**Hand-over after the visit: inspection drone for sewers and tunnels**

The customer is a young inspection company. It wants to stop sending people into large sewers, collectors and penstocks. It needs a small guarded quadcopter that flies a programmed run without satellites, daylight or a radio link. On the way it photographs the wall all round and measures the pipe's section by laser. The first craft must be with its own crews this season, then 30 a year.

What the crews need:

- It goes down a 600 mm manhole in one piece, held level, and works in round pipes from 1.2 m. It must stand on the curved bottom of such a pipe without the guard touching.
- Ten minutes in the air on one pack, at about 250 W. The vans already carry chargers for 14.8 V lithium packs.
- Under 2 kg ready to fly, since one person lowers it by hand.
- Survey instruments of 0.2 kg. The laser scanner is already chosen: a 44 x 44 x 28 mm case with a round head on its front, 130 g together, with four M3 threads on a 32 x 32 mm square in its back.
- It will touch walls. A bump at 0.5 m/s must not bring the blades into the guard, and a drop of 100 mm onto its feet must break nothing.
- Spray and dripping water all day, and standing in 20 mm of water. It need not dive.
- Anyone beside it, in thick gloves, can arm it and can stop the rotors at once. The stop must not depend on software.
- After a bad knock, the crew repairs a rotor or its support in the van with hand tools and no soldering.

They hope for a build cost under EUR 5,000, scanner included. They have no money for outlay that the first thirty craft can't pay back, and they expect to change details after the first runs.

## Design

### What the manhole, the pack and the walls ask

My first mass budget is 1.44 kg. Adding up the metal guard, legs and heat sinks gives about 1.65 kg without wires, so I size with 1.65 kg, or 16.2 N.

- **Hover:** 16.2 / 4 = 4.05 N per rotor.
- **Energy:** 250 W for ten minutes is 41.7 Wh. A 14.8 V, 3.3 Ah pack holds 48.8 Wh, so the flight uses 85% of it.
- **Drop:** 1.65 x 9.81 x 0.1 = 1.6 J.

### The largest propeller that passes the manhole

Four hubs stand on a 236 mm square. Each propeller is 216 mm across, with 9.2 mm from tip to guard.

| Choice | Taken | Alternative | Why it loses |
|---|---|---|---|
| Propeller | 8.5 inch | 9 inch | with the same gaps the guard is 602 mm across its corners |
| | | 7 inch | shaft power rises from 180 to 218 W; ten minutes then takes about 48 Wh, the whole pack |
| Guard | one clover-leaf band, 1.84 m | four closed rings, 2.97 m | 60% more strip, about 95 g |
| Guard material | 7075-T6 strip, 20 x 1.52 mm | PA12 of equal stiffness | 5.3 mm thick and a quarter heavier |
| | | carbon laminate | needs a lay-up mould and handwork |
| Rotor support | three struts to the hull | one strut | yields in the bump, see below |
| Shells | powder-printed PA12 | moulded | twelve different shapes, each with a tool to repay from 30 sets a year |

### Rotors hung under their hubs

The motors hang, with the propellers below them and inside the band's height. Each hub is a cup over its motor's base, with cooling holes through its top that can let drips in. The rotors also draw air past the hull's underside, where the heat sinks' fins come through.

The motor is a bought 2312 outrunner of 920 rpm/V, driving directly, on two 684 bearings.

| Per rotor | Thrust | Speed | Torque |
|---|---|---|---|
| Hover | 4.05 N | 7,300 rpm | 0.059 N m |
| Steady rating | 5.9 N | 8,800 rpm | 0.085 N m |
| Peak, limited to 14.5 A | 10 N | 11,500 rpm | 0.145 N m |

Hover shaft power is 4 x 0.059 x 766 rad/s = 180 W. Motor losses and electronics bring it to about 250 W. Full thrust is 40 N, 2.5 times the weight. It needs 11,500 / 920 + 14.5 x 0.12 = 14.2 V, so a low pack gives less.

### A guard that may bend 9 mm

I estimate that 129 N on one front lobe, or 73 N on the side of a rear one, closes the tip gap. The softer lobe stores 0.5 x 73 x 0.0092 = 0.34 J, which stops 1.65 kg from 0.64 m/s.

At 0.5 m/s a front lobe (14 N/mm) passes on 0.5 x √(14,000 x 1.65) = 76 N. On a single 11 x 10 mm oval strut, 72 mm long, that is 76 x 72 / 119 mm³ = 46 MPa, about where printed PA12 yields. Hence three struts spread over the hull's side. Three arched spokes run from each hub to the band.

In flight the upper strut pushes inwards with 10 x 72 / 26 = 28 N. An aluminium tie carries this across to the opposite arm, so the 1.2 mm hull wall does not.

The band is two hoops, joined by clips at the waists and braced to the body at nose and tail.

### Legs that spring, and a keel between the rotors

The free room between the four discs takes a closed keel. It holds three cameras, three lamps and the floor sensors, and stands on four legs 152 x 172 mm apart. I estimate 15 mm of give at 100 N per leg. The drop then peaks at 16 + √(16² + 2 x 26,700 x 1.6) = 309 N, and I allow 420 N, or 105 N a leg. A touch on one or two feet first can exceed that.

- **Leg:** 105 N x 49 mm / 133 mm³ = 39 MPa at its middle.
- **Hull rib** over the keel, 2.4 x 14 mm: 105 N x 28 mm / 78 mm³ = 38 MPa.

### One dry room, with the heat outside

Keel, hull, tail cap and lid form one sealed space. Foam gaskets are squeezed by a third, and a membrane lets the space breathe. The computer and the speed controller each lie on a finned aluminium plate whose fins pass through the floor. I estimate the speed controller 30 K above the air at its 4 W in hover.

### Pieces and processes

| Pieces | Material | Process and what it asks |
|---|---|---|
| Hull, tail cap, lid, keel, arms, braces, bracket, clips | PA12 | powder printing; openings for loose powder, 0.3 mm play a side, brass inserts |
| Hoops | 7075-T6 | strip cut flat with its other holes, rolled, bent, then drilled at nose and tail, where the holes lie 0.8 mm from a bend; painted |
| Cross ties | 6061-T6 | turned from bar, tapped at both ends |
| Heat sinks, lamp bodies | 6061-T6 | milled from flat bar, black anodised |
| Gaskets | closed-cell foam | cut from self-adhesive sheet |
| Thermal pads; battery pads | silicone; rubber | cut from sheet |
| Windows | polycarbonate, acrylic | cut from sheet, bedded in silicone |
| Boards | FR4 | placed, reflowed, varnished |

Motors, propellers, speed controller, computer, cameras, scanner, radio, pack and connectors are bought.

### Wires and the stop

Three 20 AWG wires run from each motor through a 5 mm bore in its lower strut to a keyed plug. The plug is 9 mm across and passes a 9.5 mm gland. A 14 AWG pair runs from the T plug in the tail to the speed controller, and that plug is also the isolator.

The stop button sits on the lid in a collar 1 mm higher than its cap. Opening its normally closed loop clears a latch, which shuts all four throttle lines without the microcontroller. Only the arm button sets the latch again. A timer beside it, also without software, then holds the throttle lines shut for five seconds more, because the arming hand is over the rear rotors. Arming takes 5 N at 153 mm height; the craft tips at about 16.2 x 86 / 153 = 9 N.

### Assembly and repair

Build the nose, the heat sinks with their boards and the keel onto the hull, then the upper boards, ties and tail. The arms follow with their motors already wired, then braces, hoops, lid and pack, then the propellers, and the battery plug last.

To change an arm, take off the pack and lid, unplug the motor, take the slit bush out of its gland, and drop that half of the guard (ten small screws). Three screws then free the arm. A motor's plug doesn't pass the strut's bore, so motor and arm are changed together, and the van carries the four different arms ready wired.

### Check against the brief

- **600 mm manhole:** met, 574 mm across the corners over the screw heads, 13 mm clear a side.
- **Standing in a 1.2 m pipe:** met, band 19 mm above the wall with the nose along the pipe.
- **Ten minutes at 250 W:** to be tested; it takes 85% of a fresh pack.
- **14.8 V pack:** met.
- **Under 2 kg:** 1.65 kg without wires by addition; to be weighed.
- **Instruments, 0.2 kg:** met; scanner, cameras and floor sensors weigh 176 g.
- **Bump at 0.5 m/s:** to be tested; estimated limit 0.64 m/s on one rear lobe.
- **100 mm drop:** to be tested; 39 MPa leaves little margin in PA12. A landing on one or two feet first is still to be worked out, and legs and ribs made deeper if it passes yield.
- **20 mm of water:** met, the lowest lamp is 27 mm up. **Spray:** to be tested.
- **Gloved arming and a stop without software:** missed, as the stop can't be reached safely and still depends on software; use in gloves is to be tested. The latch shuts the throttle lines without software, but the speed controller's own firmware must then stop the rotors. Before release, latch and timer must instead cut its gate drivers or its supply in hardware. The hand also reaches the stop button over the rotors' open tops, about 110 mm above the blades, so the stop must move outside the band, as one button in the hollow at each waist, where a glove finds it from either side and no wall presses it. Still to be worked out are a carrier between the discs that leaves the band its 9 mm of give, the wires along it with their sealed entry to the hull, and how both come away when an arm is changed. Arming too brings a hand over the rear rotors, which the timer's five seconds give time to withdraw.
- **Repair without soldering:** met with ready-wired spare arms, at the price of lowering half the guard.
- **Flight without satellites, light or link, in pipes from 1.2 m:** to be tested.
- **Pictures and sections all round:** not met in one pass. The band hides a strip about 7° high from each side camera. The scanner sees the lower wall past the band, the front spokes and brace, and through turning blades, so those returns need filtering and leave gaps. Each stretch is therefore flown along two lines. Where they run is still to be worked out and tested before the first survey, so that each fills the other's gaps; this may halve the length surveyed per pack.
- **EUR 5,000:** not costed; prices for all pieces must be asked and added up before release. Printed shells, strip hoops and bought drives serve it, and none needs a mould.
- **First craft this season, then 30 a year:** not shown; delivery times are to be asked, and the new stop comes first. Changes after the first runs need no new mould.

Other trade-offs: the propeller nuts hang 8 mm below the band. The hoops' tightest bends, at nose and tail, have a radius of 10 mm in the strip's middle and 9.2 mm inside, six times its thickness, as handbooks advise for 7075-T6. They stretch the outer fibre by 0.76 / 10 = 7.6%; at 7 mm it would be 11%, about its elongation at break. The braces' seats follow these bends. A cracked band no longer guards the blades, so the first strips are still to be checked for cracks. Losing one rotor ends the flight.

The model that follows still has the stop on the lid, and it shuts only the throttle lines.

design.py (build123d, millimetres) builds the pieces and their assembly, and ends with product, the parts list, where each made piece names the folder of its shop programs. Its other words: bodies: what moves as one, the first standing still; joins: how the copies of a body hold; joints: a tree, each at 0 in the pose drawn; cables: drawn only; order: each copy with the way it comes from, and how far; show: about six seconds of the product at work; yearly: how many are made in a year; spec: the ratings, loads, sizes and flows of such a product; drives: what moves each axis; tools: tool points with their payload; balances: it walks, flies, swims or balances. Part 1 of 3:

FILE: design.py
"""Autonomous sewer and tunnel inspection quadcopter. The nose points to +y."""
import functools
import math

from build123d import *


SIDES = (1, -1)
X, Y, Z = Vector(1, 0, 0), Vector(0, 1, 0), Vector(0, 0, 1)
BASE = (Align.CENTER, Align.CENTER, Align.MIN)
CUT = Mode.SUBTRACT

# Holes for screws and inserts
M3_CLEAR, M25_CLEAR, M2_CLEAR = 3.4, 2.9, 2.4
TAPPING_PILOT, TAPPING_CLEAR = 1.7, 2.5
M3_INSERT, M2_INSERT = (4, 5.5), (3, 4.5)  # diameter and depth of the hole
BOSS_D = 8
PLAY = 0.3  # a side, between sintered pieces
LEAD_IN = 0.4
SEAL_T, SEAL_FREE, GASKET_INSET = 1, 1.5, 0.3  # a foam gasket between its hard stops, and as cut

# Rotors
ROTOR = 118  # from each middle plane to a rotor's axis
CORNERS = {"rear right": (1, -1), "rear left": (-1, -1), "front right": (1, 1), "front left": (-1, 1)}
BLADE_ANGLE = {"rear right": 21, "rear left": -16, "front right": 93, "front left": 53}
HUB_D, HUB_TOP, HUB_BOTTOM, HUB_ROUND = 36, 105, 90, 4
MOTOR_SEAT, MOTOR_CUP_D, MOTOR_SCREW_SEAT = 96, 30, 100.5
MOTOR_D, MOTOR_H, MOTOR_BASE_H = 28, 24, 4
MOTOR_PATTERN = (16, 19)  # four M3 on the 16 x 19 motor cross
LEAD_TONGUE_W, LEAD_TONGUE_T = 7, 1
STATOR_D, STATOR_H, STATOR_TOP, SLOTS, POLES = 23, 12, -6.5, 12, 14
SHAFT_D, BEARING_D, BEARING_H, BEARING_TOPS = 4, 9, 4, (-2, -16)  # 684 bearings
PROP_HUB_D, PROP_HUB_H, PROP_BORE, PEG_D, PEG_R = 15, 7, 5, 2, 5
PROP_STUB = PROP_HUB_H + 7  # through the nut's nylon ring
PROP_PITCH = 114  # 8.5 x 4.5 inch
BLADE = [(4, 8, 4.5), (17, 12, 3.6), (30, 20, 2.5), (43, 21, 2.1), (56, 19, 1.8), (69, 17, 1.6), (82, 14.5, 1.4), (95, 12, 1.2), (108, 8, 1)]  # radius, chord, thickness
AEROFOIL = [[(0.45, 0), (0.36, 0.42), (0.1, 0.62), (-0.25, 0.45), (-0.55, 0)], [(0.45, 0), (0.36, -0.28), (0.1, -0.34), (-0.25, -0.2), (-0.55, 0)]]  # back and face, in chords and thicknesses

# Guard: the blades, 63.5 to 73 high, turn wholly inside the band and 9 clear of it
HOOP_R, HOOP_T, HOOP_H, HOOP_BOTTOM = 118, 1.52, 20, 62.5
HOOP_TOP = HOOP_BOTTOM + HOOP_H
NOTCH_R, NOTCH_ANGLE, WAIST_R, WAIST_ANGLE = 10, 64, 45, 42  # no bend inside six thicknesses, or 7075-T6 may crack
HOOP_FLAT = 2  # between two bends
HOOP_GAP = 0.4  # between the ends of the two hoops
REAR_SPOKES, FRONT_SPOKES = (-113, -37), (-98, -2)  # from straight out, negative away from the body's middle
WAIST_SPOKE = 20  # along the hoop from its end
SPOKE_ARCH = [(0.08, 98, 15, 12), (0.2, 99, 9.5, 10), (0.4, 97.5, 7.5, 8.5), (0.62, 93.5, 6.5, 8), (0.82, 87.5, 6, 7), (0.975, 81, 5.5, 6.5)]  # share of the span, height, width, depth
SHOE_W, SHOE_T, SHOE_H, SHOE_LIP = 7, 7, 6, 1.2
HOOP_SCREW_Z, NOTCH_SCREW_Z = HOOP_TOP - 3.5, (HOOP_BOTTOM + 4, HOOP_TOP - 4)
CLIP_L, CLIP_T, CLIP_HOLES = 18, 7.5, 9

# Body
HALF_W, NOSE, TAIL, SPLIT = 46, 85, -137, -100
FLOOR, RIM, WALL = 125, 170, 1.2
FLOOR_TOP = FLOOR + WALL
PLAN_R, BILGE_R, RIM_W, RIM_T = 7, 3.5, 4, 2
SPIGOT_L, FLANGE_T = 10, 1.5
CAP_END = SPLIT - SEAL_T
CAP_SCREWS = [(-106, z) for z in (136, 160)]
GASKET_T, GASKET_FREE = 2, 3
LID_BOTTOM, LID_TOP, LID_R = RIM + GASKET_T, 183, 5
LID_SCREW_X, LID_SCREW_Y, LID_SCREW_SEAT = 38.5, (-118, -42, 77), 175
PILOT_D, PILOT_H = 6.2, 1
POSITION_LAMP = (-33, 135)  # y, z
THIN_NUT_H = 2.5
DATA_AT, DATA_D, DATA_L, DATA_FLATS, DATA_CAP_THREAD = (33, 155), 12, 9.5, 14, 3  # y, z on the left side; USB-C in an M12 x 1 barrel

# On the lid, ahead of the battery
CROWN_Y, CROWN_LAMP_X, STOP_X = 29, 27, -29
STOP_D, STOP_BEZEL_D, STOP_CAP_D, STOP_H, STOP_L, STOP_FLATS, STOP_SEAT_T = 12, 17.5, 11, 5.5, 11, 14, 2.4
COLLAR_D, COLLAR_BORE, COLLAR_H = 22, 19, 6.5

# Arms: the struts of the rear right one, as x, y, z, width, depth
UPPER_STRUT = [(113, -113, 98, 14, 11), (105, -106, 109, 11, 8), (84, -90, 131, 9, 8), (60, -75, 150, 9, 8.5), (40, -65, 163, 11, 11)]
INNER_STRUT = [(116, -111, 98.5, 11, 10), (110, -92, 105, 8, 9), (88, -58, 114, 6.5, 8), (60, -29, 127, 6.5, 7.5), (40, -14, 136, 9, 9)]
LOWER_STRUT = [(-0.04, 12, 9), (0.25, 10, 8.5), (0.7, 9.5, 8.5), (1.12, 11, 10)]  # straight: share of the length, width, depth
LOWER_ROOT_Y = {-1: -88, 1: -70}  # rear, front
UPPER_Z, LOWER_Z, TIE_Y = 159, 133, 54
WIRE_BORE, LEAD_Z = 5, MOTOR_SEAT - 0.5
GLAND_D, GLAND_BORE, GLAND_L, BUSH_SQUEEZE = 12.5, 9.5, 10, 0.3  # wide enough for a motor's plug
ARM_PAD_H, ARM_PAD_T = 13, 5
TIE_D, TIE_L, TIE_THREAD, TIE_DRILLED = 6.35, 83.6, 9, 11

# Braces
BRACE_D, BRACE_FOOT_T, BRACE_BLOCK = 4.5, 3.4, (13, 8)
REAR_BRACE_SCREW, REAR_BRACE_ROOT = (37, -122), (39, -131)

# Battery
BATTERY, BATTERY_Y, BATTERY_END_R, BATTERY_SIDE_R = (88, 130, 24), -58, 10, 4
RAIL, RAIL_R, RAIL_H, RAIL_X, RAIL_Y = (6, 110), 2, 4, 27, -53
BATTERY_PAD_T = 1
BATTERY_Z = LID_TOP + RAIL_H + BATTERY_PAD_T
BALANCE_LEAD = [(43, -121, 15), (39, -126, 17), (26, -120, 25.2), (17, -108, 25.2), (14, -96, 25)]  # over the pack's rear edge, to be tucked under a strap
STRAP_W, STRAP_T, STRAP_Y, STRAP_SLOT = 25, 1.5, (-83, -18), (26, 2)

# Tail panel, as x, z
PANEL_STAND = 6.8  # from the panel's inside to its board and socket
PANEL_SEAT = TAIL + WALL + PANEL_STAND
PANEL_SCREWS = [(-34, 164), (19, 164)]
STATUS_LAMP, MODE_BUTTON, ARM_BUTTON, SOUND_HOLE = (-21, 154), (-29, 153), (9, 153), (-14, 164)
BUTTON_H, BOOT_D, BOOT_FLANGE_D, LAMP_STEM = 7.3, 5, 7.5, 2
BUTTON_PROUD = 1.5  # of the buttons' boots, for a gloved finger
PANEL_BOARD, PANEL_BOARD_R, PANEL_BOARD_AT = (62, 20), 1, (-7.5, 157.7)
T_PLUG, SOCKET_AT, SOCKET_HOLES = (13, 8), (27, 141), 21  # T battery plug
ANTENNA_AT, ANTENNA = (-121, 146), (58, 6, 19)  # y, z; the blade
SMA_D, SMA_PITCH, SMA_L, SMA_FLATS = 6.35, 0.706, 11, 8  # SMA, 1/4-36
JACK_PAD_D, JACK_PAD_T, JACK_WALL, ANTENNA_THREAD = 20, 5, 3.5, 4.4

# Nose
BRACKET_Y, NOSE_T, SCANNER_Z = NOSE + 1, 4, 158
SCANNER_W, SCANNER_L, SCANNER_HEAD, SCANNER_HOLES = 44, 28, (32, 36), 32
BRACKET_W, BRACKET_T, WING_T, WING_H = 84, 14, 4, 32
WING_V = (WING_H - SCANNER_W) / 2  # the wings' middle, from the scanner's axis
BRACKET_WINDOW, BRACKET_WINDOW_V, BRACKET_R, NOSE_HOLE = (22, 34), 0, 4, 9
BRACKET_DRAIN_D = 4  # from the window's floor
BRACKET_SCREWS = [(i * 17, v) for i in SIDES for v in (-7.5, 5)]
SCANNER_PEGS, SCANNER_PEG_D, SCANNER_PEG_H = [(i * 17, 0) for i in SIDES], 3, 3
SCANNER_SCREW_SEAT, SCANNER_THREAD, COUNTERBORE_D, WING_FILLET = BRACKET_T - 4, 7, 6.5, 3.5
LAMP_X = 34
LAMP, LAMP_R, LAMP_HOLES = (16, 32, 5), 4, 25
LAMP_POCKET, LAMP_POCKET_R = (12.6, 18.6, 3.2), 2
LAMP_BOARD, LAMP_LED_V, LAMP_WIRE_V, LAMP_WIRE_D, WINDOW_T = (12, 18, 1), 3.5, -5.5, 5.5, 1.5

# Keel and legs
KEEL, KEEL_R, KEEL_BOTTOM, KEEL_TOP = (48, 56), 7, 36, FLOOR - SEAL_T
KEEL_FLANGE, KEEL_MOUTH, KEEL_MOUTH_R = (52, 60), (40, 48), 18
KEEL_SCREWS = [(i * 18, j * 22) for i in SIDES for j in SIDES]
KEEL_CABLE_HOLE = (16, 22)
SOLE_T, BELT_T, BELT_R, BELT_TOP = 2.4, 2.4, 11, 58  # the belt of thicker wall that the legs spring from
FOOT_AT, FOOT_D, FOOT_H = (76, 86), 10, 3
LEG = [(0.2, 47, 14, 20), (0.37, 43, 15, 13.5), (0.57, 35, 13.5, 10), (0.79, 22.5, 11.5, 8), (1, 8, 8, 6)]  # share of the way to the foot, height, width, depth
CAMERA_Z, KEEL_LAMP_Z = 109, 87  # both look over the guard band
CAMERA_BODY, CAMERA_FLANGE, CAMERA_HOLES, CAMERA_STOP_D = (19, 19, 10), (26, 38, 2), 32, 6
FLOOR_SENSOR, FLOOR_SENSOR_Y, FLOOR_SENSOR_HOLES, FLOOR_EYE_D = (28, 14, 1.5), (1, 16), 22, 11
FLOOR_WINDOW, FLOOR_WINDOW_R, FLOOR_WINDOW_SUNK, FLOOR_LAMP_Y = (17, 31), 3, 1, -17
FLOOR_WINDOW_Y = sum(FLOOR_SENSOR_Y) / 2

# Inside the hull
BOARD_T, BOARD_R, BOARD_HOLE = 1.6, 3, 3.2
RIB_T, RIB_TOP, FLOOR_RIB_Y = 2.4, FLOOR + 14, -82
STACK_PITCH = 30.5  # the 30.5 x 30.5 controller pattern
STACK_HOLES = [(i * STACK_PITCH / 2, j * STACK_PITCH / 2) for i in SIDES for j in SIDES]
POWER_BOARD, POWER_Z, FLIGHT_BOARD = (72, 44), RIB_TOP + 5, (44, 44)
SPACER_FLATS, SPACER_H, SPACER_THREAD = 5.5, 10, 6
GROMMET_D, GROMMET_NECK, GROMMET_H = 6.5, 4, 5.6
GROMMET_Z = POWER_Z + BOARD_T + SPACER_H
FLIGHT_Z = GROMMET_Z + (GROMMET_H - BOARD_T) / 2
RADIO, RADIO_AT = (34, 14, 7), (-6, -119)
SINK_T, SINK_R, SINK_STOP_D, SINK_Z = 2, 4, 5.5, FLOOR_TOP + SEAL_T
FIN_PITCH, FIN_T = 5.5, 1.5
# The computer's heat sink
SINK, SINK_Y, FINS = (58, 44), 57, (7, 32, 9)  # fins: number, length, height
SINK_HOLES = [(i * 24, j * 16.5) for i in SIDES for j in SIDES]
SINK_POST_D, SINK_POST_H, PEDESTAL, PEDESTAL_R, PEDESTAL_H = 6, 7.5, 16, 2, 4.5
COMPUTER, THERMAL_PAD_T = (55, 40), 1
COMPUTER_Z = SINK_Z + SINK_T + SINK_POST_H
# The speed controller's heat sink, which lies with its y across the hull
DRIVE_SINK, DRIVE_Y, DRIVE_FINS, DRIVE_POST_D, DRIVE_POST_H = (42, 44), -56, (4, 38, 11), 6.5, 2.5
ESC, TRANSISTOR_H, DRIVE_PAD = (42, 44), 1.2, (20, 30, 1.5)
ESC_Z = SINK_Z + SINK_T + DRIVE_POST_H
ESC_TOP = ESC_Z + BOARD_T
PHASE_SOCKET_AT, PHASE_PLUG_D, PHASE_SOCKET_H, PHASE_PLUG_H, PHASE_NOSE = (5.5, 16), 9, 9, 8, (7, 5)
FUSE_AT, FUSE_D, FUSE_H = (22, -47.5), 2.8, 8
# Sockets on the boards, from each board's middle
FLIGHT_SOCKETS = {"power": (18.5, -3), "panel": (6, -17.5), "speed controller": (-5.2, -17.5), "computer": (4, 17.5), "stop": (-6, 17.5), "radio": (-17.5, 0)}
POWER_SOCKETS = {"battery": (30, -15.5), "flight": (31.5, -4.5), "position lamps": (31.5, 5.5), "computer": (31.5, 15.5),
                 "keel lamps": (-31.5, -13), "nose lamps": (-31.5, 0.2), "crown lamp": (-31.5, 9.4), "scanner": (-31.5, 17)}
PANEL_SOCKET, SOCKET_H = (5, 5), 4.3
FRONT_BRACE_SCREW = (SINK_HOLES[0][0], SINK_Y + SINK_HOLES[0][1])
FRONT_BRACE_ROOT = (FRONT_BRACE_SCREW[0] + 1, FRONT_BRACE_SCREW[1] + 9)


# ---------------------------------------------------------------- features that recur
def facing(at, out, across=None):
    """A place whose z points along out."""
    return Plane(origin=at, z_dir=out, x_dir=across).location


def polar(r, degrees, z=0):
    return Vector(r * math.cos(math.radians(degrees)), r * math.sin(math.radians(degrees)), z)


def rod(at, way, d, length, mode=Mode.ADD):
    """A boss, or with CUT a hole, from at along way."""
    with Locations(facing(at, way)):
        Cylinder(d / 2, length, align=BASE, mode=mode)


def block(x, y, z, mode=Mode.ADD):
    """A box between two values each of x, y and z."""
    with Locations((min(x), min(y), min(z))):
        Box(*(abs(b - a) for a, b in (x, y, z)), align=Align.MIN, mode=mode)


def slab(size, r, z0, z1, centre=(0, 0), mode=Mode.ADD):
    """A plate with round corners between two heights."""
    with BuildSketch(Plane.XY.offset(z0)) as outline:
        with Locations(centre):
            RectangleRounded(*size, r)
    extrude(outline.sketch, amount=z1 - z0, mode=mode)


def hexagon(at, way, flats, length, mode=Mode.ADD):
    with BuildSketch(facing(at, way, X if Vector(way).Z else Z)) as outline:
        RegularPolygon(flats / 2, 6, major_radius=False)
    extrude(outline.sketch, amount=length, mode=mode)


def lead_in(at, way, d):
    """The chamfer at the mouth of a hole."""
    with Locations(facing(at, way)):
        Cone(d / 2 + LEAD_IN, d / 2, LEAD_IN, align=BASE, mode=CUT)


def strut(rows):
    """A smooth limb of oval section through rows of x, y, z, width, depth."""
    points = [Vector(*row[:3]) for row in rows]
    sections = []
    for k, row in enumerate(rows):
        way = points[min(k + 1, len(rows) - 1)] - points[max(k - 1, 0)]
        plane = Plane(origin=points[k], z_dir=way, x_dir=Z.cross(way))
        w, h = row[3] / 2, row[4] / 2
        oval = [plane.from_local_coords((w * math.cos(t * math.pi / 4), h * math.sin(t * math.pi / 4))) for t in range(8)]
        sections.append(Wire([Edge.make_spline(oval, periodic=True, parameters=list(range(9)))]))
    return Solid.make_loft(sections)


def mirrored(part, plane):
    with BuildPart() as other:
        add(part)
        mirror(about=plane, mode=Mode.REPLACE)
    return other.part


# ---------------------------------------------------------------- the guard's line
HUB = Vector(ROTOR, -ROTOR, 0)
LOBE_START = -90 - NOTCH_ANGLE
NOTCH_START = HUB + polar(HOOP_R, LOBE_START) - polar(HOOP_FLAT, -NOTCH_ANGLE) + polar(NOTCH_R, LOBE_START) + Y * NOTCH_R
WAIST_END = HUB + polar(HOOP_R + WAIST_R, WAIST_ANGLE) + polar(HOOP_FLAT, 90 + WAIST_ANGLE) - X * WAIST_R
NOTCH_Y, WAIST_X = NOTCH_START.Y, WAIST_END.X
# The right half of the rear hoop, from the notch to the waist: length along the strip's middle, turn to the left
HOOP_RUN = [(NOTCH_START.X, 0), (math.radians(NOTCH_ANGLE) * NOTCH_R, -NOTCH_ANGLE), (HOOP_FLAT, 0),
            (math.radians(WAIST_ANGLE - LOBE_START) * HOOP_R, WAIST_ANGLE - LOBE_START), (HOOP_FLAT, 0),
            (math.radians(WAIST_ANGLE) * WAIST_R, -WAIST_ANGLE), (-WAIST_END.Y - HOOP_GAP / 2, 0)]
HOOP_HALF = sum(length for length, _ in HOOP_RUN)


def hoop_at(s, out=0, z=0):
    """The point s along the hoop from its notch and out from the strip's middle, and the outward normal there."""
    point, heading = Y * NOTCH_Y, 0
    for length, turn in HOOP_RUN:
        step = max(min(s, length), 0)
        swing = turn * step / length
        chord = 2 * step / math.radians(swing) * math.sin(math.radians(swing / 2)) if swing else step
        point, heading, s = point + polar(chord, heading + swing / 2), heading + swing, s - step
    normal = polar(1, heading - 90)
    return point + normal * out + Z * z, normal


def spoke_ends(angles):
    """How far along the hoop the three spokes of a hub end."""
    lobe = sum(length for length, _ in HOOP_RUN[:3])
    return [lobe + math.radians(a - LOBE_START) * HOOP_R for a in angles] + [HOOP_HALF - WAIST_SPOKE]


def hoop_holes(angles):
    """The holes of half a hoop beside its notch: along the strip, height."""
    return [(s, HOOP_SCREW_Z) for s in spoke_ends(angles)] + [(HOOP_HALF - (CLIP_HOLES - HOOP_GAP) / 2, HOOP_BOTTOM + HOOP_H / 2)]


@functools.cache
def hoop_blank():
    with BuildPart() as band:
        with BuildSketch(Plane.XY.offset(HOOP_BOTTOM)):
            with BuildLine():
                for out in (HOOP_T / 2, -HOOP_T / 2):
                    s = 0
                    for length, turn in HOOP_RUN:
                        start, middle, end = (hoop_at(s + length * k / 2, out)[0] for k in range(3))
                        ThreePointArc(start, middle, end) if turn else Line(start, end)
                        s += length
                for s in (0, HOOP_HALF):
                    Line(hoop_at(s, HOOP_T / 2)[0], hoop_at(s, -HOOP_T / 2)[0])
            make_face()
        extrude(amount=HOOP_H, dir=Z)
        mirror(about=Plane.YZ)
    return band.part


def hoop(angles):
    with BuildPart() as band:
        add(hoop_blank())
        for s, z in hoop_holes(angles):
            at, normal = hoop_at(s, HOOP_T, z)
            for i in SIDES:
                rod((i * at.X, at.Y, z), (-i * normal.X, -normal.Y, 0), TAPPING_CLEAR, 2 * HOOP_T, CUT)
        for z in NOTCH_SCREW_Z:
            rod((0, NOTCH_Y - HOOP_T, z), Y, TAPPING_CLEAR, 2 * HOOP_T, CUT)
    return band.part


def make_rear_hoop():
    return hoop(REAR_SPOKES)


def make_front_hoop():
    return hoop(FRONT_SPOKES)


def make_hoop_clip():
    """Joins the two hoops from inside the waist; its face is z = 0."""
    with BuildPart() as clip:
        slab((CLIP_L, HOOP_H / 2), 3, -CLIP_T, 0)
        chamfer(clip.edges().group_by(Axis.Z)[0], 1)
        for i in SIDES:
            rod((i * CLIP_HOLES / 2, 0, 0), -Z, TAPPING_PILOT, CLIP_T, CUT)
    return clip.part


def brace(screw, root):
    """A V from the hoop's notch to two feet under the floor."""
    face, (width, depth) = NOTCH_Y + HOOP_T / 2, BRACE_BLOCK
    under = FLOOR - BRACE_FOOT_T
    with BuildPart() as vee:
        slab((width, depth + 1), 2, HOOP_BOTTOM, HOOP_TOP + 2, (0, face + (depth - 1) / 2))
        add(hoop_blank(), mode=CUT)  # a seat that follows the hoop's bends
        block((-4, 4), (face - HOOP_T, face + 1), (HOOP_TOP, HOOP_TOP + SHOE_LIP))
        for i in SIDES:
            low, high = Vector(i * 3, face + depth / 2, HOOP_TOP - 1), Vector(i * root[0], -abs(root[1]), FLOOR)
            rod(low, high - low, BRACE_D, (high - low).length)
            with BuildSketch(Plane.XY.offset(under)):
                ends = Vector(i * screw[0], -abs(screw[1])), Vector(high.X, high.Y - 1)
                SlotCenterPoint((ends[0] + ends[1]) / 2, ends[0], BOSS_D)
            extrude(amount=BRACE_FOOT_T)
            rod(ends[0] + Z * under, Z, M3_CLEAR if screw is REAR_BRACE_SCREW else M25_CLEAR, BRACE_FOOT_T, CUT)
        split(bisect_by=Plane.XY.offset(FLOOR), keep=Keep.BOTTOM)
        for z in NOTCH_SCREW_Z:
            rod((0, face, z), Y, TAPPING_PILOT, depth, CUT)
    return vee.part


def make_rear_brace():
    return brace(REAR_BRACE_SCREW, REAR_BRACE_ROOT)


def make_front_brace():
    return brace(FRONT_BRACE_SCREW, FRONT_BRACE_ROOT)


# ---------------------------------------------------------------- arms
def arm_pads(j):
    """The three feet of a rear (-1) or front (1) arm, as if at the rear: y of the strut, z, y of the screw. The first meets a cross tie."""
    return [(-69, UPPER_Z, -TIE_Y), (LOWER_ROOT_Y[j], LOWER_Z, LOWER_ROOT_Y[j] + 14), (-19, LOWER_Z, -7)]


def wire_way(j, i=1, flip=False):
    """Where the bore of a lower strut leaves the motor cup and where it meets the hull; with flip, at its own end of the body."""
    root = Vector(HALF_W, LOWER_ROOT_Y[j], LOWER_Z)
    start = HUB + Vector(root.X - HUB.X, root.Y - HUB.Y).normalized() * MOTOR_CUP_D / 2 + Z * LEAD_Z
    return [Vector(i * p.X, (-j if flip else 1) * p.Y, p.Z) for p in (start, root)]


def bearing_of(way):
    return math.degrees(math.atan2(way.Y, way.X))


@functools.cache
def arm(j):
    """A corner, drawn at the rear right: a motor cup, three struts to the hull and three spokes to the hoop."""
    start, root = wire_way(j)
    way, lead = (root - start).normalized(), bearing_of(root - start)
    with BuildPart() as corner:
        rod(HUB + Z * HUB_BOTTOM, Z, HUB_D, HUB_TOP - HUB_BOTTOM)
        fillet(corner.edges().sort_by(Axis.Z)[-1], HUB_ROUND)
        add(strut(UPPER_STRUT))
        add(strut(INNER_STRUT))
        add(strut([(*(start + (root - start) * share), w, h) for share, w, h in LOWER_STRUT]))
        for y, z, screw in arm_pads(j):
            with BuildSketch(Plane.YZ.offset(HALF_W)):
                SlotCenterPoint(((y - 2 + screw) / 2, z), (screw, z), ARM_PAD_H)
            extrude(amount=ARM_PAD_T)
        split(bisect_by=Plane.YZ.offset(HALF_W))
        for s in spoke_ends(FRONT_SPOKES if j > 0 else REAR_SPOKES):
            end, normal = hoop_at(s, -HOOP_T / 2)
            add(strut([(*(HUB + (end - HUB) * share + Z * z), w, h) for share, z, w, h in SPOKE_ARCH]))
            with BuildSketch(Plane(end + Z * (HOOP_TOP - SHOE_H), x_dir=normal, z_dir=Z)):
                with Locations((HOOP_T - 0.3, 0)):
                    RectangleRounded(SHOE_T + HOOP_T, SHOE_W, 1, align=(Align.MAX, Align.CENTER))
            extrude(amount=SHOE_H + SHOE_LIP)
            rod(end + normal * HOOP_T + Z * HOOP_SCREW_Z, -normal, TAPPING_PILOT, HOOP_T + SHOE_T + 0.5, CUT)
        add(hoop_blank(), mode=CUT)
        for _, z, screw in arm_pads(j):
            rod((HALF_W, screw, z), -X, PILOT_D, PILOT_H)
            rod((HALF_W - PILOT_H, screw, z), X, M3_CLEAR, PILOT_H + ARM_PAD_T, CUT)
            rod((HALF_W + ARM_PAD_T, screw, z), X, 6.4, 12, CUT)
        rod(HUB + Z * MOTOR_SEAT, -Z, MOTOR_CUP_D, 12, CUT)
        rod(HUB + Z * MOTOR_SEAT, Z, 8, 2, CUT)  # room for the shaft's end
        for z, d in ((MOTOR_SEAT, M3_CLEAR), (MOTOR_SCREW_SEAT, 6.2)):  # slots, so that a left and a right hub take the same motor
            with BuildSketch(Plane.XY.offset(z)):
                with Locations(HUB):
                    with PolarLocations(sum(MOTOR_PATTERN) / 4, 4, lead + 45):
                        SlotCenterToCenter((MOTOR_PATTERN[1] - MOTOR_PATTERN[0]) / 2, d)
            extrude(amount=20, mode=CUT)
        for k in (1, 2, 3):
            rod(HUB + polar(11.5, lead + 90 * k, MOTOR_SEAT), Z, 3.5, 20, CUT)  # cooling
        rod(start - way * 3, way, WIRE_BORE, (root - start).length + 8, CUT)
    return corner.part


def make_rear_right_arm():
    return arm(-1)


def make_rear_left_arm():
    return mirrored(arm(-1), Plane.YZ)


def make_front_right_arm():
    return mirrored(arm(1), Plane.XZ)


def make_front_left_arm():
    return mirrored(make_front_right_arm(), Plane.YZ)


def make_cross_tie():
    """Takes the thrust of the two upper struts across the hull."""
    with BuildPart() as tie:
        Cylinder(TIE_D / 2, TIE_L, align=BASE)
        chamfer(tie.edges().filter_by(GeomType.CIRCLE), LEAD_IN)
        for end, way in ((0, Z), (TIE_L, -Z)):
            rod((0, 0, end), way, 3, TIE_THREAD, CUT)
            rod((0, 0, end), way, 2.5, TIE_DRILLED, CUT)
    return tie.part


# ---------------------------------------------------------------- body shells
def plan(inset):
    """The body's outline from above: size, corner radius, middle."""
    return (2 * (HALF_W - inset), NOSE - TAIL - 2 * inset), PLAN_R - inset, (0, (NOSE + TAIL) / 2)


@functools.cache
def body(inset, z0, z1, bottom_r=0, top_r=0):
    size, r, centre = plan(inset)
    with BuildPart() as solid:
        slab(size, r, z0, z1, centre)
        for radius, end in ((bottom_r, 0), (top_r, -1)):
            if radius:
                fillet(solid.edges().group_by(Axis.Z)[end], radius)
    return solid.part


def tub(inset, top=RIM - RIM_T):
    return body(inset, FLOOR + inset, top, bottom_r=max(BILGE_R - inset, 0.5))


def open_tub():
    add(tub(0, RIM))
    add(tub(WALL), mode=CUT)
    add(body(RIM_W, RIM - RIM_T, RIM), mode=CUT)


def insert_boss(at, inward, hole=M3_INSERT, d=BOSS_D):
    rod(at, inward, d, hole[1] + 1)
    rod(at, inward, *hole, CUT)


def lid_boss(i, y):
    top = Vector(i * LID_SCREW_X, y, RIM)
    block((top.X, i * (HALF_W - 1)), (y - 3, y + 3), (RIM - 7.5, RIM))
    rod(top, -Z, BOSS_D + 1, 7.5)
    piloted_insert(top, -Z)


def piloted_insert(at, inward):
    """The seat of another piece's pilot, with the hole for an insert under it."""
    rod(at, inward, PILOT_D + 2 * PLAY, PILOT_H, CUT)
    lead_in(at, inward, PILOT_D + 2 * PLAY)
    rod(Vector(at) + inward * PILOT_H, inward, *M3_INSERT, CUT)


def jack_seat(at, inward, d, flats):
    """A pad behind a side wall, whose hexagon pocket keeps a bulkhead socket from turning."""
    rod(Vector(at) + inward, inward, JACK_PAD_D, JACK_PAD_T - 1)
    rod(at, inward, d + 2 * PLAY, JACK_PAD_T, CUT)
    hexagon(Vector(at) + inward * JACK_WALL, inward, flats + 2 * PLAY, JACK_PAD_T - JACK_WALL, CUT)


def camera_seat(place):
    """An opening, and two blind bosses that stop the flange on its gasket."""
    with Locations(place):
        Box(CAMERA_BODY[0] + 2 * PLAY, CAMERA_BODY[1] + 2 * PLAY, 2 * WALL, mode=CUT)
        for v in SIDES:
            insert_boss((0, v * CAMERA_HOLES / 2, SEAL_T), -Z, M2_INSERT, CAMERA_STOP_D)


def lamp_seat(place):
    with Locations(place):
        rod((0, LAMP_WIRE_V, 0), -Z, LAMP_WIRE_D, SOLE_T, CUT)
        for v in SIDES:
            insert_boss((0, v * LAMP_HOLES / 2, 0), -Z, M2_INSERT, 6)


def fin_window(fins):
    number, length, _ = fins
    return (number - 1) * FIN_PITCH + FIN_T + 1, length + 1


def gland(i, j):
    """The inner mouth of the boss by which a motor's wires enter the hull."""
    start, root = wire_way(j, i, flip=True)
    way = (root - start).normalized()
    return facing(root + way * GLAND_L, way)


SINK_PLACE, DRIVE_PLACE = Pos(0, SINK_Y), Location((0, DRIVE_Y, 0), (0, 0, 90))
CROWN_CAMERA, CROWN_LAMP, STOP_PLACE = (Pos(x, CROWN_Y, LID_TOP) for x in (0, CROWN_LAMP_X, STOP_X))


def make_hull():
    with BuildPart() as spigot:  # with the flange that the tail's gasket lies on
        add(tub(WALL / 2))
        block((-HALF_W, HALF_W), (TAIL, SPLIT), (FLOOR, RIM), CUT)
        add(tub(RIM_W + PLAY))
        add(tub(RIM_W + PLAY + WALL), mode=CUT)
        block((-HALF_W, HALF_W), (SPLIT - SPIGOT_L, SPLIT + FLANGE_T), (FLOOR, RIM), Mode.INTERSECT)
    with BuildPart() as inside:
        for corner in CORNERS.values():
            with Locations(gland(*corner)):
                rod((0, 0, 0), -Z, GLAND_D, GLAND_L + 8)
        for y in {y for _, y in KEEL_SCREWS}:  # ribs that take a landing from the keel to the side walls
            block((-HALF_W, HALF_W), (y - RIB_T / 2, y + RIB_T / 2), (FLOOR, RIB_TOP))
        add(tub(WALL / 2), mode=Mode.INTERSECT)
    with BuildPart() as hull:
        open_tub()
        block((-HALF_W, HALF_W), (TAIL, SPLIT), (FLOOR, RIM), CUT)
        add(spigot.part)
        add(inside.part)
        for i in SIDES:
            for y, z in CAP_SCREWS:
                insert_boss((i * (HALF_W - RIM_W), y, z), -X * i, d=7.6)
            for y in LID_SCREW_Y[1:]:
                lid_boss(i, y)
            for j in SIDES:
                for k, (_, z, screw) in enumerate(arm_pads(j)):
                    at, inward = Vector(i * HALF_W, -j * screw, z), -X * i
                    if k:
                        block((i * (HALF_W - 7), i * (HALF_W - WALL)), (at.Y - 1, at.Y + 1), (FLOOR + 1, z - 3))  # a web to the floor
                        rod(at, inward, 9, PILOT_H + M3_INSERT[1] + 1)
                        piloted_insert(at, inward)
                    else:  # a cradle for the cross tie
                        rod(at, inward, 11, HALF_W - TIE_L / 2 + 3)
                        rod((i * TIE_L / 2, at.Y, z), inward, TIE_D + 2 * PLAY, 3, CUT)
                        block((i * TIE_L / 2, 0), (at.Y - TIE_D / 2 - PLAY, at.Y + TIE_D / 2 + PLAY), (z, z + 6), CUT)
                        rod(at, inward, M3_CLEAR, HALF_W - TIE_L / 2, CUT)
                        rod(at, inward, PILOT_D + 2 * PLAY, PILOT_H, CUT)
                        lead_in(at, inward, PILOT_D + 2 * PLAY)
                with Locations(gland(i, j)):
                    rod((0, 0, 0), -Z, GLAND_BORE, GLAND_L + 6, CUT)
            rod((i * HALF_W, *POSITION_LAMP), -X * i, 5.2, WALL, CUT)
        jack_seat((-HALF_W, *DATA_AT), X, DATA_D, DATA_FLATS)
        # The nose: a pad for the scanner's bracket
        block((-SCANNER_W / 2, SCANNER_W / 2), (BRACKET_Y - NOSE_T, BRACKET_Y), (SCANNER_Z - SCANNER_W / 2, RIM - RIM_T))
        for u, v in BRACKET_SCREWS:
            rod((u, BRACKET_Y, SCANNER_Z + v), -Y, M3_CLEAR, 5, CUT)
        rod((0, BRACKET_Y, SCANNER_Z), -Y, NOSE_HOLE, 5, CUT)
        for i in SIDES:
            rod((i * LAMP_X, NOSE, SCANNER_Z + WING_V + LAMP_WIRE_V), -Y, LAMP_WIRE_D, WALL, CUT)
        # The floor: the boards' posts, the keel's seat and the heat sinks' windows
        block((-STACK_PITCH, STACK_PITCH), (FLOOR_RIB_Y - WALL / 2, FLOOR_RIB_Y + WALL / 2), (FLOOR_TOP, FLOOR_TOP + 2.4))
        for x, y in STACK_HOLES:
            rod((x, y, FLOOR), Z, 4, POWER_Z - FLOOR)
            insert_boss((x, y, POWER_Z), -Z, d=7.6)
        for x, y in KEEL_SCREWS:
            rod((x, y, FLOOR), Z, BOSS_D, RIB_TOP - FLOOR)
            rod((x, y, FLOOR), -Z, PILOT_D, SEAL_T + PILOT_H)
            rod((x, y, RIB_TOP), -Z, M3_CLEAR, RIB_TOP - KEEL_TOP + PILOT_H, CUT)
        slab(KEEL_CABLE_HOLE, 5, FLOOR, FLOOR_TOP, mode=CUT)
        slab(fin_window(FINS), 0.5, FLOOR, FLOOR_TOP, (0, SINK_Y), CUT)
        slab(fin_window(DRIVE_FINS)[::-1], 0.5, FLOOR, FLOOR_TOP, (0, DRIVE_Y), CUT)
        for middle, holes, d in ((SINK_Y, SINK_HOLES, M25_CLEAR), (DRIVE_Y, STACK_HOLES, M3_CLEAR)):
            for x, y in holes:
                rod((x, middle + y, FLOOR_TOP), Z, SINK_STOP_D, SEAL_T)
                rod((x, middle + y, FLOOR), Z, d, WALL + SEAL_T, CUT)
    return hull.part


def make_tail_cap():
    with BuildPart() as flange:
        add(tub(WALL / 2))
        add(tub(RIM_W), mode=CUT)
        block((-HALF_W, HALF_W), (CAP_END - FLANGE_T, CAP_END), (FLOOR, RIM), Mode.INTERSECT)
    with BuildPart() as cap:
        open_tub()
        block((-HALF_W, HALF_W), (CAP_END, NOSE), (FLOOR, RIM), CUT)
        add(flange.part)
        for i in SIDES:
            lid_boss(i, LID_SCREW_Y[0])
            for y, z in CAP_SCREWS:
                rod((i * HALF_W, y, z), -X * i, 7.6, RIM_W)
                rod((i * HALF_W, y, z), -X * i, M3_CLEAR, RIM_W, CUT)
            jack_seat((i * HALF_W, *ANTENNA_AT), -X * i, SMA_D, SMA_FLATS)
            insert_boss((i * REAR_BRACE_SCREW[0], REAR_BRACE_SCREW[1], FLOOR), Z)
        for x, z in PANEL_SCREWS:
            block((x - 1, x + 1), (TAIL + 1, TAIL + WALL + 3), (FLOOR_TOP + 2, RIM - 1))  # a rib against a push on the buttons
            rod((x, TAIL, z), Y, 6, PANEL_SEAT - TAIL)
            rod((x, TAIL, z), Y, M25_CLEAR, PANEL_SEAT - TAIL, CUT)
        for (x, z), d in (*((spot, BOOT_D) for spot in (STATUS_LAMP, MODE_BUTTON, ARM_BUTTON)), (SOUND_HOLE, 3.5)):
            rod((x, TAIL, z), Y, d, WALL, CUT)
        x, z = SOCKET_AT
        w, h = T_PLUG[0] / 2 + PLAY, T_PLUG[1] / 2 + PLAY
        block((x - w - WALL, x + w + WALL), (TAIL, PANEL_SEAT), (z - h - WALL, z + h + WALL))  # a shroud, in which the socket is bedded
        for i in SIDES:
            rod((x + i * SOCKET_HOLES / 2, PANEL_SEAT, z), -Y, 5.5, PANEL_STAND + 1)
            rod((x + i * SOCKET_HOLES / 2, PANEL_SEAT, z), -Y, TAPPING_PILOT, PANEL_STAND - 0.5, CUT)
        block((x - w, x + w), (TAIL, PANEL_SEAT), (z - h, z + h), CUT)
    return cap.part


def make_lid():
    with BuildPart() as lid:
        add(body(0, LID_BOTTOM, LID_TOP, top_r=LID_R))
        add(body(WALL, LID_BOTTOM + RIM_T, LID_TOP - WALL, top_r=LID_R - WALL), mode=CUT)
        add(body(RIM_W, LID_BOTTOM, LID_BOTTOM + RIM_T), mode=CUT)
        for y in (RAIL_Y - 50, LID_SCREW_Y[1], RAIL_Y + 50):  # ribs under the battery
            block((LID_R - HALF_W, HALF_W - LID_R), (y - WALL / 2, y + WALL / 2), (LID_TOP - 8, LID_TOP - 1))
        for i in SIDES:
            slab(RAIL, RAIL_R, LID_TOP, LID_TOP + RAIL_H, (i * RAIL_X, RAIL_Y))
            for y in LID_SCREW_Y:
                at = Vector(i * LID_SCREW_X, y, 0)
                rod(at + Z * LID_BOTTOM, Z, BOSS_D + 1, LID_TOP - LID_BOTTOM - 1)
                rod(at + Z * LID_BOTTOM, -Z, PILOT_D, GASKET_T + PILOT_H)
                rod(at + Z * LID_SCREW_SEAT, Z, 6.2, 12, CUT)
                rod(at + Z * LID_SCREW_SEAT, -Z, M3_CLEAR, LID_SCREW_SEAT - RIM + PILOT_H, CUT)
        for y in STRAP_Y:
            block((-HALF_W, HALF_W), (y - STRAP_SLOT[0] / 2, y + STRAP_SLOT[0] / 2), (LID_TOP, LID_TOP + STRAP_SLOT[1]), CUT)
        camera_seat(CROWN_CAMERA)
        lamp_seat(CROWN_LAMP)
        with Locations(STOP_PLACE):  # the stop button's seat and guard collar, with a drain
            rod((0, 0, -STOP_SEAT_T), Z, COLLAR_D, STOP_SEAT_T + COLLAR_H)
            rod((0, 0, 0), Z, COLLAR_BORE, COLLAR_H, CUT)
            lead_in((0, 0, COLLAR_H), -Z, COLLAR_BORE)
            block((-2, 2), (-COLLAR_D / 2 - 1, 0), (0, COLLAR_H), CUT)
            rod((0, 0, 0), -Z, STOP_D + 2 * PLAY, STOP_SEAT_T, CUT)
    return lid.part


def make_lid_gasket():
    with BuildPart() as gasket:
        add(body(GASKET_INSET, 0, GASKET_FREE))
        add(body(RIM_W, 0, GASKET_FREE), mode=CUT)
    return gasket.part


TAIL_GASKET = [(HALF_W - inset, inset, max(BILGE_R - inset, 0.5)) for inset in (GASKET_INSET, RIM_W)]  # outer and inner edge: half width, height, corner


def make_tail_gasket():
    """A U round the hull's spigot, whose ends meet the lid's gasket; y = 0 is the hull's underside."""
    with BuildPart() as gasket:
        with BuildSketch():
            for (half, bottom, r), mode in zip(TAIL_GASKET, (Mode.ADD, CUT)):
                with Locations((0, bottom)):
                    RectangleRounded(2 * half, RIM, r, align=(Align.CENTER, Align.MIN), mode=mode)
            Rectangle(2 * HALF_W, 2 * (RIM - FLOOR), mode=Mode.INTERSECT)
        extrude(amount=SEAL_FREE)
    return gasket.part


def frame_gasket(size, r, window, window_r, stops=(), stop_d=0):
    with BuildPart() as gasket:
        slab(size, r, 0, SEAL_FREE)
        slab(window, window_r, 0, SEAL_FREE, mode=CUT)
        for x, y in stops:
            rod((x, y, 0), Z, stop_d, SEAL_FREE, CUT)
    return gasket.part


# Outline and its corner, window and its corner, the holes for the hard stops
SINK_GASKET = (SINK, SINK_R, fin_window(FINS), 0.5, SINK_HOLES, SINK_STOP_D + PLAY)
DRIVE_GASKET = (DRIVE_SINK, SINK_R, fin_window(DRIVE_FINS), 0.5, STACK_HOLES, SINK_STOP_D + PLAY)
KEEL_GASKET = (KEEL_FLANGE, KEEL_R, KEEL_MOUTH, KEEL_MOUTH_R, KEEL_SCREWS, PILOT_D + PLAY)
CAMERA_GASKET = ((CAMERA_FLANGE[0], CAMERA_HOLES - CAMERA_STOP_D - PLAY), 2, [v + 2 * PLAY for v in CAMERA_BODY[:2]], 0.5)


def make_sink_gasket():
    return frame_gasket(*SINK_GASKET)


def make_drive_gasket():
    return frame_gasket(*DRIVE_GASKET)


def make_keel_gasket():
    return frame_gasket(*KEEL_GASKET)


def make_camera_gasket():
    return frame_gasket(*CAMERA_GASKET)


def make_battery_pad():
    with BuildPart() as pad:
        slab(RAIL, RAIL_R, 0, BATTERY_PAD_T)
    return pad.part


# ---------------------------------------------------------------- bought: drive
MOTOR_HOLES = [polar(MOTOR_PATTERN[k % 2] / 2, 45 + 90 * k) for k in range(4)]


def make_motor_base():
    """The mounting face is z = 0 and the motor hangs below it. Its leads leave along +x, over a tongue that keeps them off the bell."""
    with BuildPart() as base:
        rod((0, 0, 0), -Z, MOTOR_D - 1, MOTOR_BASE_H)
        chamfer(base.edges().sort_by(Axis.Z)[-1], 0.8)
        rod((0, 0, 0), -Z, BEARING_D + 2, BEARING_H - BEARING_TOPS[1])
        rod((0, 0, 0), -Z, 7.6, MOTOR_H, CUT)
        for top in BEARING_TOPS:
            rod((0, 0, top), -Z, BEARING_D, BEARING_H, CUT)
        rod((0, 0, 0), -Z, BEARING_D, -BEARING_TOPS[0], CUT)
        for k, hole in enumerate(MOTOR_HOLES):
            rod(hole, -Z, 3, MOTOR_BASE_H, CUT)
            rod(polar(11, 90 * k), -Z, 7, MOTOR_BASE_H, CUT)
        block((9.5, MOTOR_D / 2 + 0.4), (-LEAD_TONGUE_W / 2, LEAD_TONGUE_W / 2), (-MOTOR_BASE_H, LEAD_TONGUE_T - MOTOR_BASE_H))
    return base.part


def make_motor_stator():
    with BuildPart() as stator:
        with BuildSketch(Plane.XY.offset(STATOR_TOP)):
            Circle(STATOR_D / 2)
            Circle(STATOR_D / 2 - 0.9, mode=CUT)
            with PolarLocations(STATOR_D / 2, SLOTS, 180 / SLOTS):
                Rectangle(3, 1.2, mode=CUT)
            Circle(6.8)
            Circle(BEARING_D / 2 + 1, mode=CUT)
        extrude(amount=-STATOR_H)
        with Locations((0, 0, STATOR_TOP - STATOR_H / 2)):
            with PolarLocations(8.65, SLOTS):
                Box(4.3, 3.2, STATOR_H + 3.6)  # a tooth in its coil
    return stator.part


def make_motor_bearing():
    with BuildPart() as bearing:
        rod((0, 0, 0), -Z, BEARING_D, BEARING_H)
        rod((0, 0, 0), -Z, SHAFT_D, BEARING_H, CUT)
        with BuildSketch(Plane.XY, Plane.XY.offset(0.3 - BEARING_H)):
            Circle(3.9)
            Circle(2.8, mode=CUT)
        extrude(amount=-0.3, mode=CUT)
    return bearing.part


def make_motor_bell():
    """Can, magnets, shaft with its clip, and the propeller's M5 stub with two driving pegs."""
    top, web = -MOTOR_BASE_H - 1, 3 - MOTOR_H
    with BuildPart() as bell:
        rod((0, 0, top), -Z, MOTOR_D, MOTOR_H + top)
        chamfer(bell.edges().sort_by(Axis.Z)[0], 2)
        rod((0, 0, top), -Z, MOTOR_D - 2, top - web, CUT)
        with Locations((0, 0, STATOR_TOP - STATOR_H / 2)):
            with PolarLocations(STATOR_D / 2 + 1.05, POLES):
                Box(1.6, 4.2, STATOR_H)
        for k in range(6):
            rod(polar(10, 60 * k, web), -Z, 3.5, 3, CUT)
        rod((0, 0, -0.4), -Z, SHAFT_D - 0.02, MOTOR_H - 1)
        rod((0, 0, BEARING_TOPS[0] + 0.05), Z, 5.6, 0.6)
        rod((0, 0, web), Z, 5.6, 0.95)
        rod((0, 0, -MOTOR_H), -Z, PROP_BORE, PROP_STUB)
        for i in SIDES:
            rod((i * PEG_R, 0, -MOTOR_H), -Z, PEG_D, 2)
    return bell.part


@functools.cache
def make_anticlockwise_propeller():
    """The hub's upper face is z = 0."""
    sections = []
    for r, chord, thick in BLADE:
        twist = min(math.degrees(math.atan(PROP_PITCH / (2 * math.pi * r))), 12 + r / 2)
        plane = Plane((r, 0, -PROP_HUB_H / 2), x_dir=Y.rotate(Axis.X, twist), z_dir=X)
        sections.append(Wire([Edge.make_spline([plane.from_local_coords((u * chord, v * thick)) for u, v in side], parameters=[0, 1, 3, 5, 7]) for side in AEROFOIL]))
    with BuildPart() as propeller:
        rod((0, 0, 0), -Z, PROP_HUB_D, PROP_HUB_H)
        blade = Solid.make_loft(sections)
        add(blade)
        add(blade.rotate(Axis.Z, 180))
        rod((0, 0, 0), -Z, PROP_BORE + 0.1, PROP_HUB_H, CUT)
        for i in SIDES:
            rod((i * PEG_R, 0, 0), -Z, PEG_D + 0.1, 2.5, CUT)
    return propeller.part


def make_clockwise_propeller():
    return mirrored(make_anticlockwise_propeller(), Plane.XZ)


# ---------------------------------------------------------------- bought: supply, radio, sensors
def make_battery():
    w, length, h = BATTERY
    with BuildPart() as pack:
        with BuildSketch(Plane.YZ):
            RectangleRounded(length, h, BATTERY_END_R, align=(Align.CENTER, Align.MIN))
        extrude(amount=w / 2, both=True)
        fillet(pack.edges().group_by(Axis.X)[0] + pack.edges().group_by(Axis.X)[-1], BATTERY_SIDE_R)
    return pack.part


def make_strap():
    """Round the battery and through the rails; z = 0 is the battery's underside."""
    w, _, h = BATTERY
    low = LID_TOP + STRAP_SLOT[1] - BATTERY_Z
    with BuildPart() as strap:
        with BuildSketch(Plane.XZ):
            with Locations((0, (h + low) / 2)):
                RectangleRounded(w + 2 * STRAP_T, h - low + 2 * STRAP_T, BATTERY_SIDE_R + STRAP_T)
                with Locations((w / 2 + STRAP_T, 0)):
                    RectangleRounded(2 * STRAP_T, 16, 1)  # the lapped end
                RectangleRounded(w, h - low, BATTERY_SIDE_R, mode=CUT)
        extrude(amount=STRAP_W / 2, both=True)
    return strap.part


def make_battery_socket():
    """Its flange's face is z = 0, its blades point out along +z."""
    reach = PANEL_SEAT - TAIL
    with BuildPart() as socket:
        slab((SOCKET_HOLES + 6, T_PLUG[1]), 2, -2, 0)
        slab(T_PLUG, 0.6, -4, reach)
        block((2.5, 3.7), (-2, 2), (reach, reach + 7))
        block((-5, -1), (-0.6, 0.6), (reach, reach + 7))
        for i in SIDES:
            rod((i * SOCKET_HOLES / 2, 0, 0), -Z, TAPPING_CLEAR, 2, CUT)
    return socket.part


def make_battery_plug():
    with BuildPart() as plug:
        slab(T_PLUG, 0.6, 0, 11)
        slab((T_PLUG[0] - 2.4, T_PLUG[1] - 2.4), 0.6, 9, 11, mode=CUT)
        block((2.5, 3.7), (-2, 2), (0, 7.5), CUT)
        block((-5, -1), (-0.6, 0.6), (0, 7.5), CUT)
    return plug.part


def make_antenna_jack():
    """Its shoulder is z = 0."""
    with BuildPart() as jack:
        hexagon((0, 0, 0), -Z, SMA_FLATS, 2)
        rod((0, 0, 0), -Z, 3.5, 5)
        rod((0, 0, 0), Z, SMA_D, SMA_L)
    return jack.part


def thin_nut(d, flats, h):
    with BuildPart() as nut:
        hexagon((0, 0, 0), Z, flats, h)
        rod((0, 0, 0), Z, d, h, CUT)
    return nut.part


def make_data_socket():
    """Its shoulder is z = 0."""
    with BuildPart() as socket:
        hexagon((0, 0, 0), -Z, DATA_FLATS, 2)
        rod((0, 0, 0), -Z, DATA_D - 1, 7)
        rod((0, 0, 0), Z, DATA_D, DATA_L)
        slab((2.56, 8.34), 1.2, DATA_L - 6.2, DATA_L, mode=CUT)  # USB-C
    return socket.part


def make_data_cap():
    with BuildPart() as cap:
        rod((0, 0, 0), Z, DATA_FLATS + 1, 4.5)
        chamfer(cap.edges().sort_by(Axis.Z)[-1], 0.8)
        rod((0, 0, 0), Z, DATA_D, DATA_CAP_THREAD, CUT)
    return cap.part


def make_antenna():
    """A coupling nut, a knuckle and a flat blade along +z."""
    length, thick, wide = ANTENNA
    with BuildPart() as antenna:
        rod((0, 0, 0), Z, 9.5, 6)
        rod((0, 0, 0), Z, 7, 12)
        with BuildSketch(Plane.XZ):
            Polygon((-5, 8), (5, 8), (wide / 2 - 1, 13), (wide / 2, 8 + length), (-wide / 2, 8 + length), (1 - wide / 2, 13), align=None)
        extrude(amount=thick / 2, both=True)
        fillet(antenna.edges().group_by(Axis.Z)[-1].filter_by(Axis.Y), 2)
        rod((0, 0, 0), Z, SMA_D, ANTENNA_THREAD, CUT)
    return antenna.part


def make_scanner():
    """Its mounting face is z = 0."""
    with BuildPart() as case:
        slab((SCANNER_W, SCANNER_W), 3, 0, SCANNER_L)
        chamfer(case.edges().group_by(Axis.Z)[-1], 1)
        with GridLocations(SCANNER_HOLES, SCANNER_HOLES, 2, 2):
            Cylinder(1.5, SCANNER_THREAD, align=BASE, mode=CUT)
        with Locations(*SCANNER_PEGS):
            Cylinder(SCANNER_PEG_D / 2, SCANNER_PEG_H + 1, align=BASE, mode=CUT)
    return case.part


def make_scanner_head():
    d, length = SCANNER_HEAD
    with BuildPart() as head:
        Cylinder(d / 2 + 2, 6, align=BASE)
        Cone(d / 2 + 0.5, d / 2 - 1, length, align=BASE)
        fillet(head.edges().sort_by(Axis.Z)[-1], 5)
    return head.part

def make_camera():
    """A sealed fisheye module with an M12 x 0.5 lens; its flange's underside is z = 0."""
    t = CAMERA_FLANGE[2]
    with BuildPart() as camera:
        slab(CAMERA_FLANGE[:2], 4, 0, t)
        slab(CAMERA_BODY[:2], 2, -CAMERA_BODY[2], 0)
        rod((0, 0, t), Z, 14, 5)
        with BuildSketch(Plane.XZ):
            with BuildLine():
                Polyline((0, 14), (0, t + 5), (8.5, t + 5), (8.5, 11), (7, 11))
                RadiusArc((7, 11), (0, 14), -9.7)
            make_face()
        revolve(axis=Axis.Z)
        for v in SIDES:
            rod((0, v * CAMERA_HOLES / 2, 0), Z, M2_CLEAR, t, CUT)
    return camera.part


def floor_sensor(eyes):
    w, length, t = FLOOR_SENSOR
    with BuildPart() as sensor:
        slab((w, length), 2, 0, t)
        block((-4, 4), (-2, 2), (t, t + 3))  # its socket
        for x, d in eyes:
            rod((x, 0, 0), -Z, d, 4)
        for i in SIDES:
            rod((i * FLOOR_SENSOR_HOLES / 2, 0, 0), Z, TAPPING_CLEAR, t, CUT)
    return sensor.part


def make_rangefinder():
    return floor_sensor([(-2.5, 4.4), (2.5, 4.4)])


def make_flow_camera():
    return floor_sensor([(0, 8)])


def make_speed_controller():
    with BuildPart() as esc:
        slab(ESC, BOARD_R, 0, BOARD_T)
        block((-10, 10), (-28, -20), (0, BOARD_T))  # the battery's pads
        rod((-8, -32, BOARD_T / 2), X, 9, 16)  # bulk capacitor
        with Locations((0, 0, -TRANSISTOR_H)):
            with GridLocations(6.5, 7.5, 3, 4):
                Box(5, 6, TRANSISTOR_H, align=BASE)  # power transistors, on their thermal pad
        block((-5, 5), (17.5, 22), (BOARD_T, BOARD_T + 3))  # signal socket
        for x, y in STACK_HOLES:
            rod((x, y, 0), Z, BOARD_HOLE, BOARD_T, CUT)
    return esc.part


def phase_nose(z, mode):
    """The keyed part of a motor's plug, down from z."""
    d, length = PHASE_NOSE
    with BuildSketch(Plane.XY.offset(z)) as outline:
        Circle(d / 2)
        with Locations((0, d - 1)):
            Rectangle(d, d, mode=CUT)
    extrude(outline.sketch, amount=-length, mode=mode)


def make_feed_fuse():
    with BuildPart() as fuse:
        rod((0, 0, 0), Z, FUSE_D, FUSE_H)
        fillet(fuse.edges().sort_by(Axis.Z)[-1], 0.8)
    return fuse.part


def make_phase_socket():
    with BuildPart() as socket:
        rod((0, 0, 0), Z, PHASE_PLUG_D, PHASE_SOCKET_H)
        phase_nose(PHASE_SOCKET_H, CUT)
    return socket.part


def make_phase_plug():
    with BuildPart() as plug:
        rod((0, 0, 0), Z, PHASE_PLUG_D, PHASE_PLUG_H)
        chamfer(plug.edges().sort_by(Axis.Z)[-1], 1)
        phase_nose(0, Mode.ADD)
    return plug.part


def make_computer():
    with BuildPart() as computer:
        slab(COMPUTER, BOARD_R, 0, BOARD_T)
        block((-7.5, 7.5), (-7.5, 7.5), (PEDESTAL_H + 0.85 * THERMAL_PAD_T - SINK_POST_H, 0))  # the processor, on its thermal pad
        block((-18, 18), (-19, -14), (BOARD_T, BOARD_T + 5))  # camera and sensor sockets
        block((-14, 14), (-8, 6), (BOARD_T, BOARD_T + 2.5))  # storage
        block((-8, 8), (9, 19), (BOARD_T, BOARD_T + 6))  # the scanner's socket
        for x, y in SINK_HOLES:
            rod((x, y, 0), Z, 2.7, BOARD_T, CUT)
    return computer.part


def make_radio():
    with BuildPart() as radio:
        slab(RADIO[:2], 2, 0, RADIO[2])
        chamfer(radio.edges().group_by(Axis.Z)[-1], 0.6)
    return radio.part


def make_button():
    """A 6 x 6 tactile switch."""
    with BuildPart() as switch:
        block((-3, 3), (-3, 3), (0, 3.5))
        rod((0, 0, 0), Z, 3.5, BUTTON_H)
    return switch.part


def make_panel_boot(proud=0):
    """Seals a hole of the tail panel from inside, and ends flush with it or proud of it; the panel's inner face is z = 0."""
    with BuildPart() as boot:
        rod((0, 0, 0), Z, BOOT_D + BUSH_SQUEEZE, WALL + proud)
        fillet(boot.edges().sort_by(Axis.Z)[-1], 0.4)
        rod((0, 0, 0), -Z, BOOT_FLANGE_D, 0.6)
        rod((0, 0, BUTTON_H - PANEL_STAND), -Z, BOOT_D - 1.2, 3, CUT)
    return boot.part


def make_stop_button():
    """Its bezel, with a seal under it, lies on z = 0."""
    with BuildPart() as button:
        rod((0, 0, 0), Z, STOP_CAP_D, STOP_H)
        fillet(button.edges().sort_by(Axis.Z)[-1], 1)
        rod((0, 0, 0), Z, STOP_BEZEL_D, 2.5)
        rod((0, 0, 0), -Z, STOP_D, STOP_L)
        for i in SIDES:
            block((i * 1.5, i * 2), (-1, 1), (-STOP_L - 3, -STOP_L))  # its terminals
    return button.part


def lamp_dome(d, length, stem=0, leads=4):
    with BuildPart() as led:
        rod((0, 0, -stem), Z, d + 0.8, stem + 1)
        rod((0, 0, 0), Z, d, length - d / 2)
        block((-1.5, 1.5), (-0.25, 0.25), (-leads, 0))
        with Locations((0, 0, length - d / 2)):
            Sphere(d / 2, arc_size1=0, align=None)
    return led.part


def make_position_lamp():
    return lamp_dome(5, 8.6)


def make_status_lamp():
    """A 3 mm LED on its spacer."""
    return lamp_dome(3, 5.2, LAMP_STEM, LAMP_STEM)


def make_grommet():
    with BuildPart() as grommet:
        rod((0, 0, 0), Z, GROMMET_D, GROMMET_H)
        rod((0, 0, (GROMMET_H - BOARD_T) / 2), Z, GROMMET_D, BOARD_T, CUT)
        rod((0, 0, 0), Z, GROMMET_NECK, GROMMET_H)
        rod((0, 0, 0), Z, 3.1, GROMMET_H, CUT)
    return grommet.part


# ---------------------------------------------------------------- keel
KEEL_CAMERAS = [facing((i * KEEL[0] / 2, 0, CAMERA_Z), X * i, Z) for i in SIDES] + [facing((0, KEEL[1] / 2, CAMERA_Z), Y, Z)]
KEEL_LAMPS = [facing((i * KEEL[0] / 2, 0, KEEL_LAMP_Z), X * i, Z) for i in SIDES] + [facing((0, FLOOR_LAMP_Y, KEEL_BOTTOM), -Z, Y)]
CAMERAS = KEEL_CAMERAS + [CROWN_CAMERA]
SOLE_TOP = KEEL_BOTTOM + SOLE_T
SENSOR_Z = SOLE_TOP + 4.5
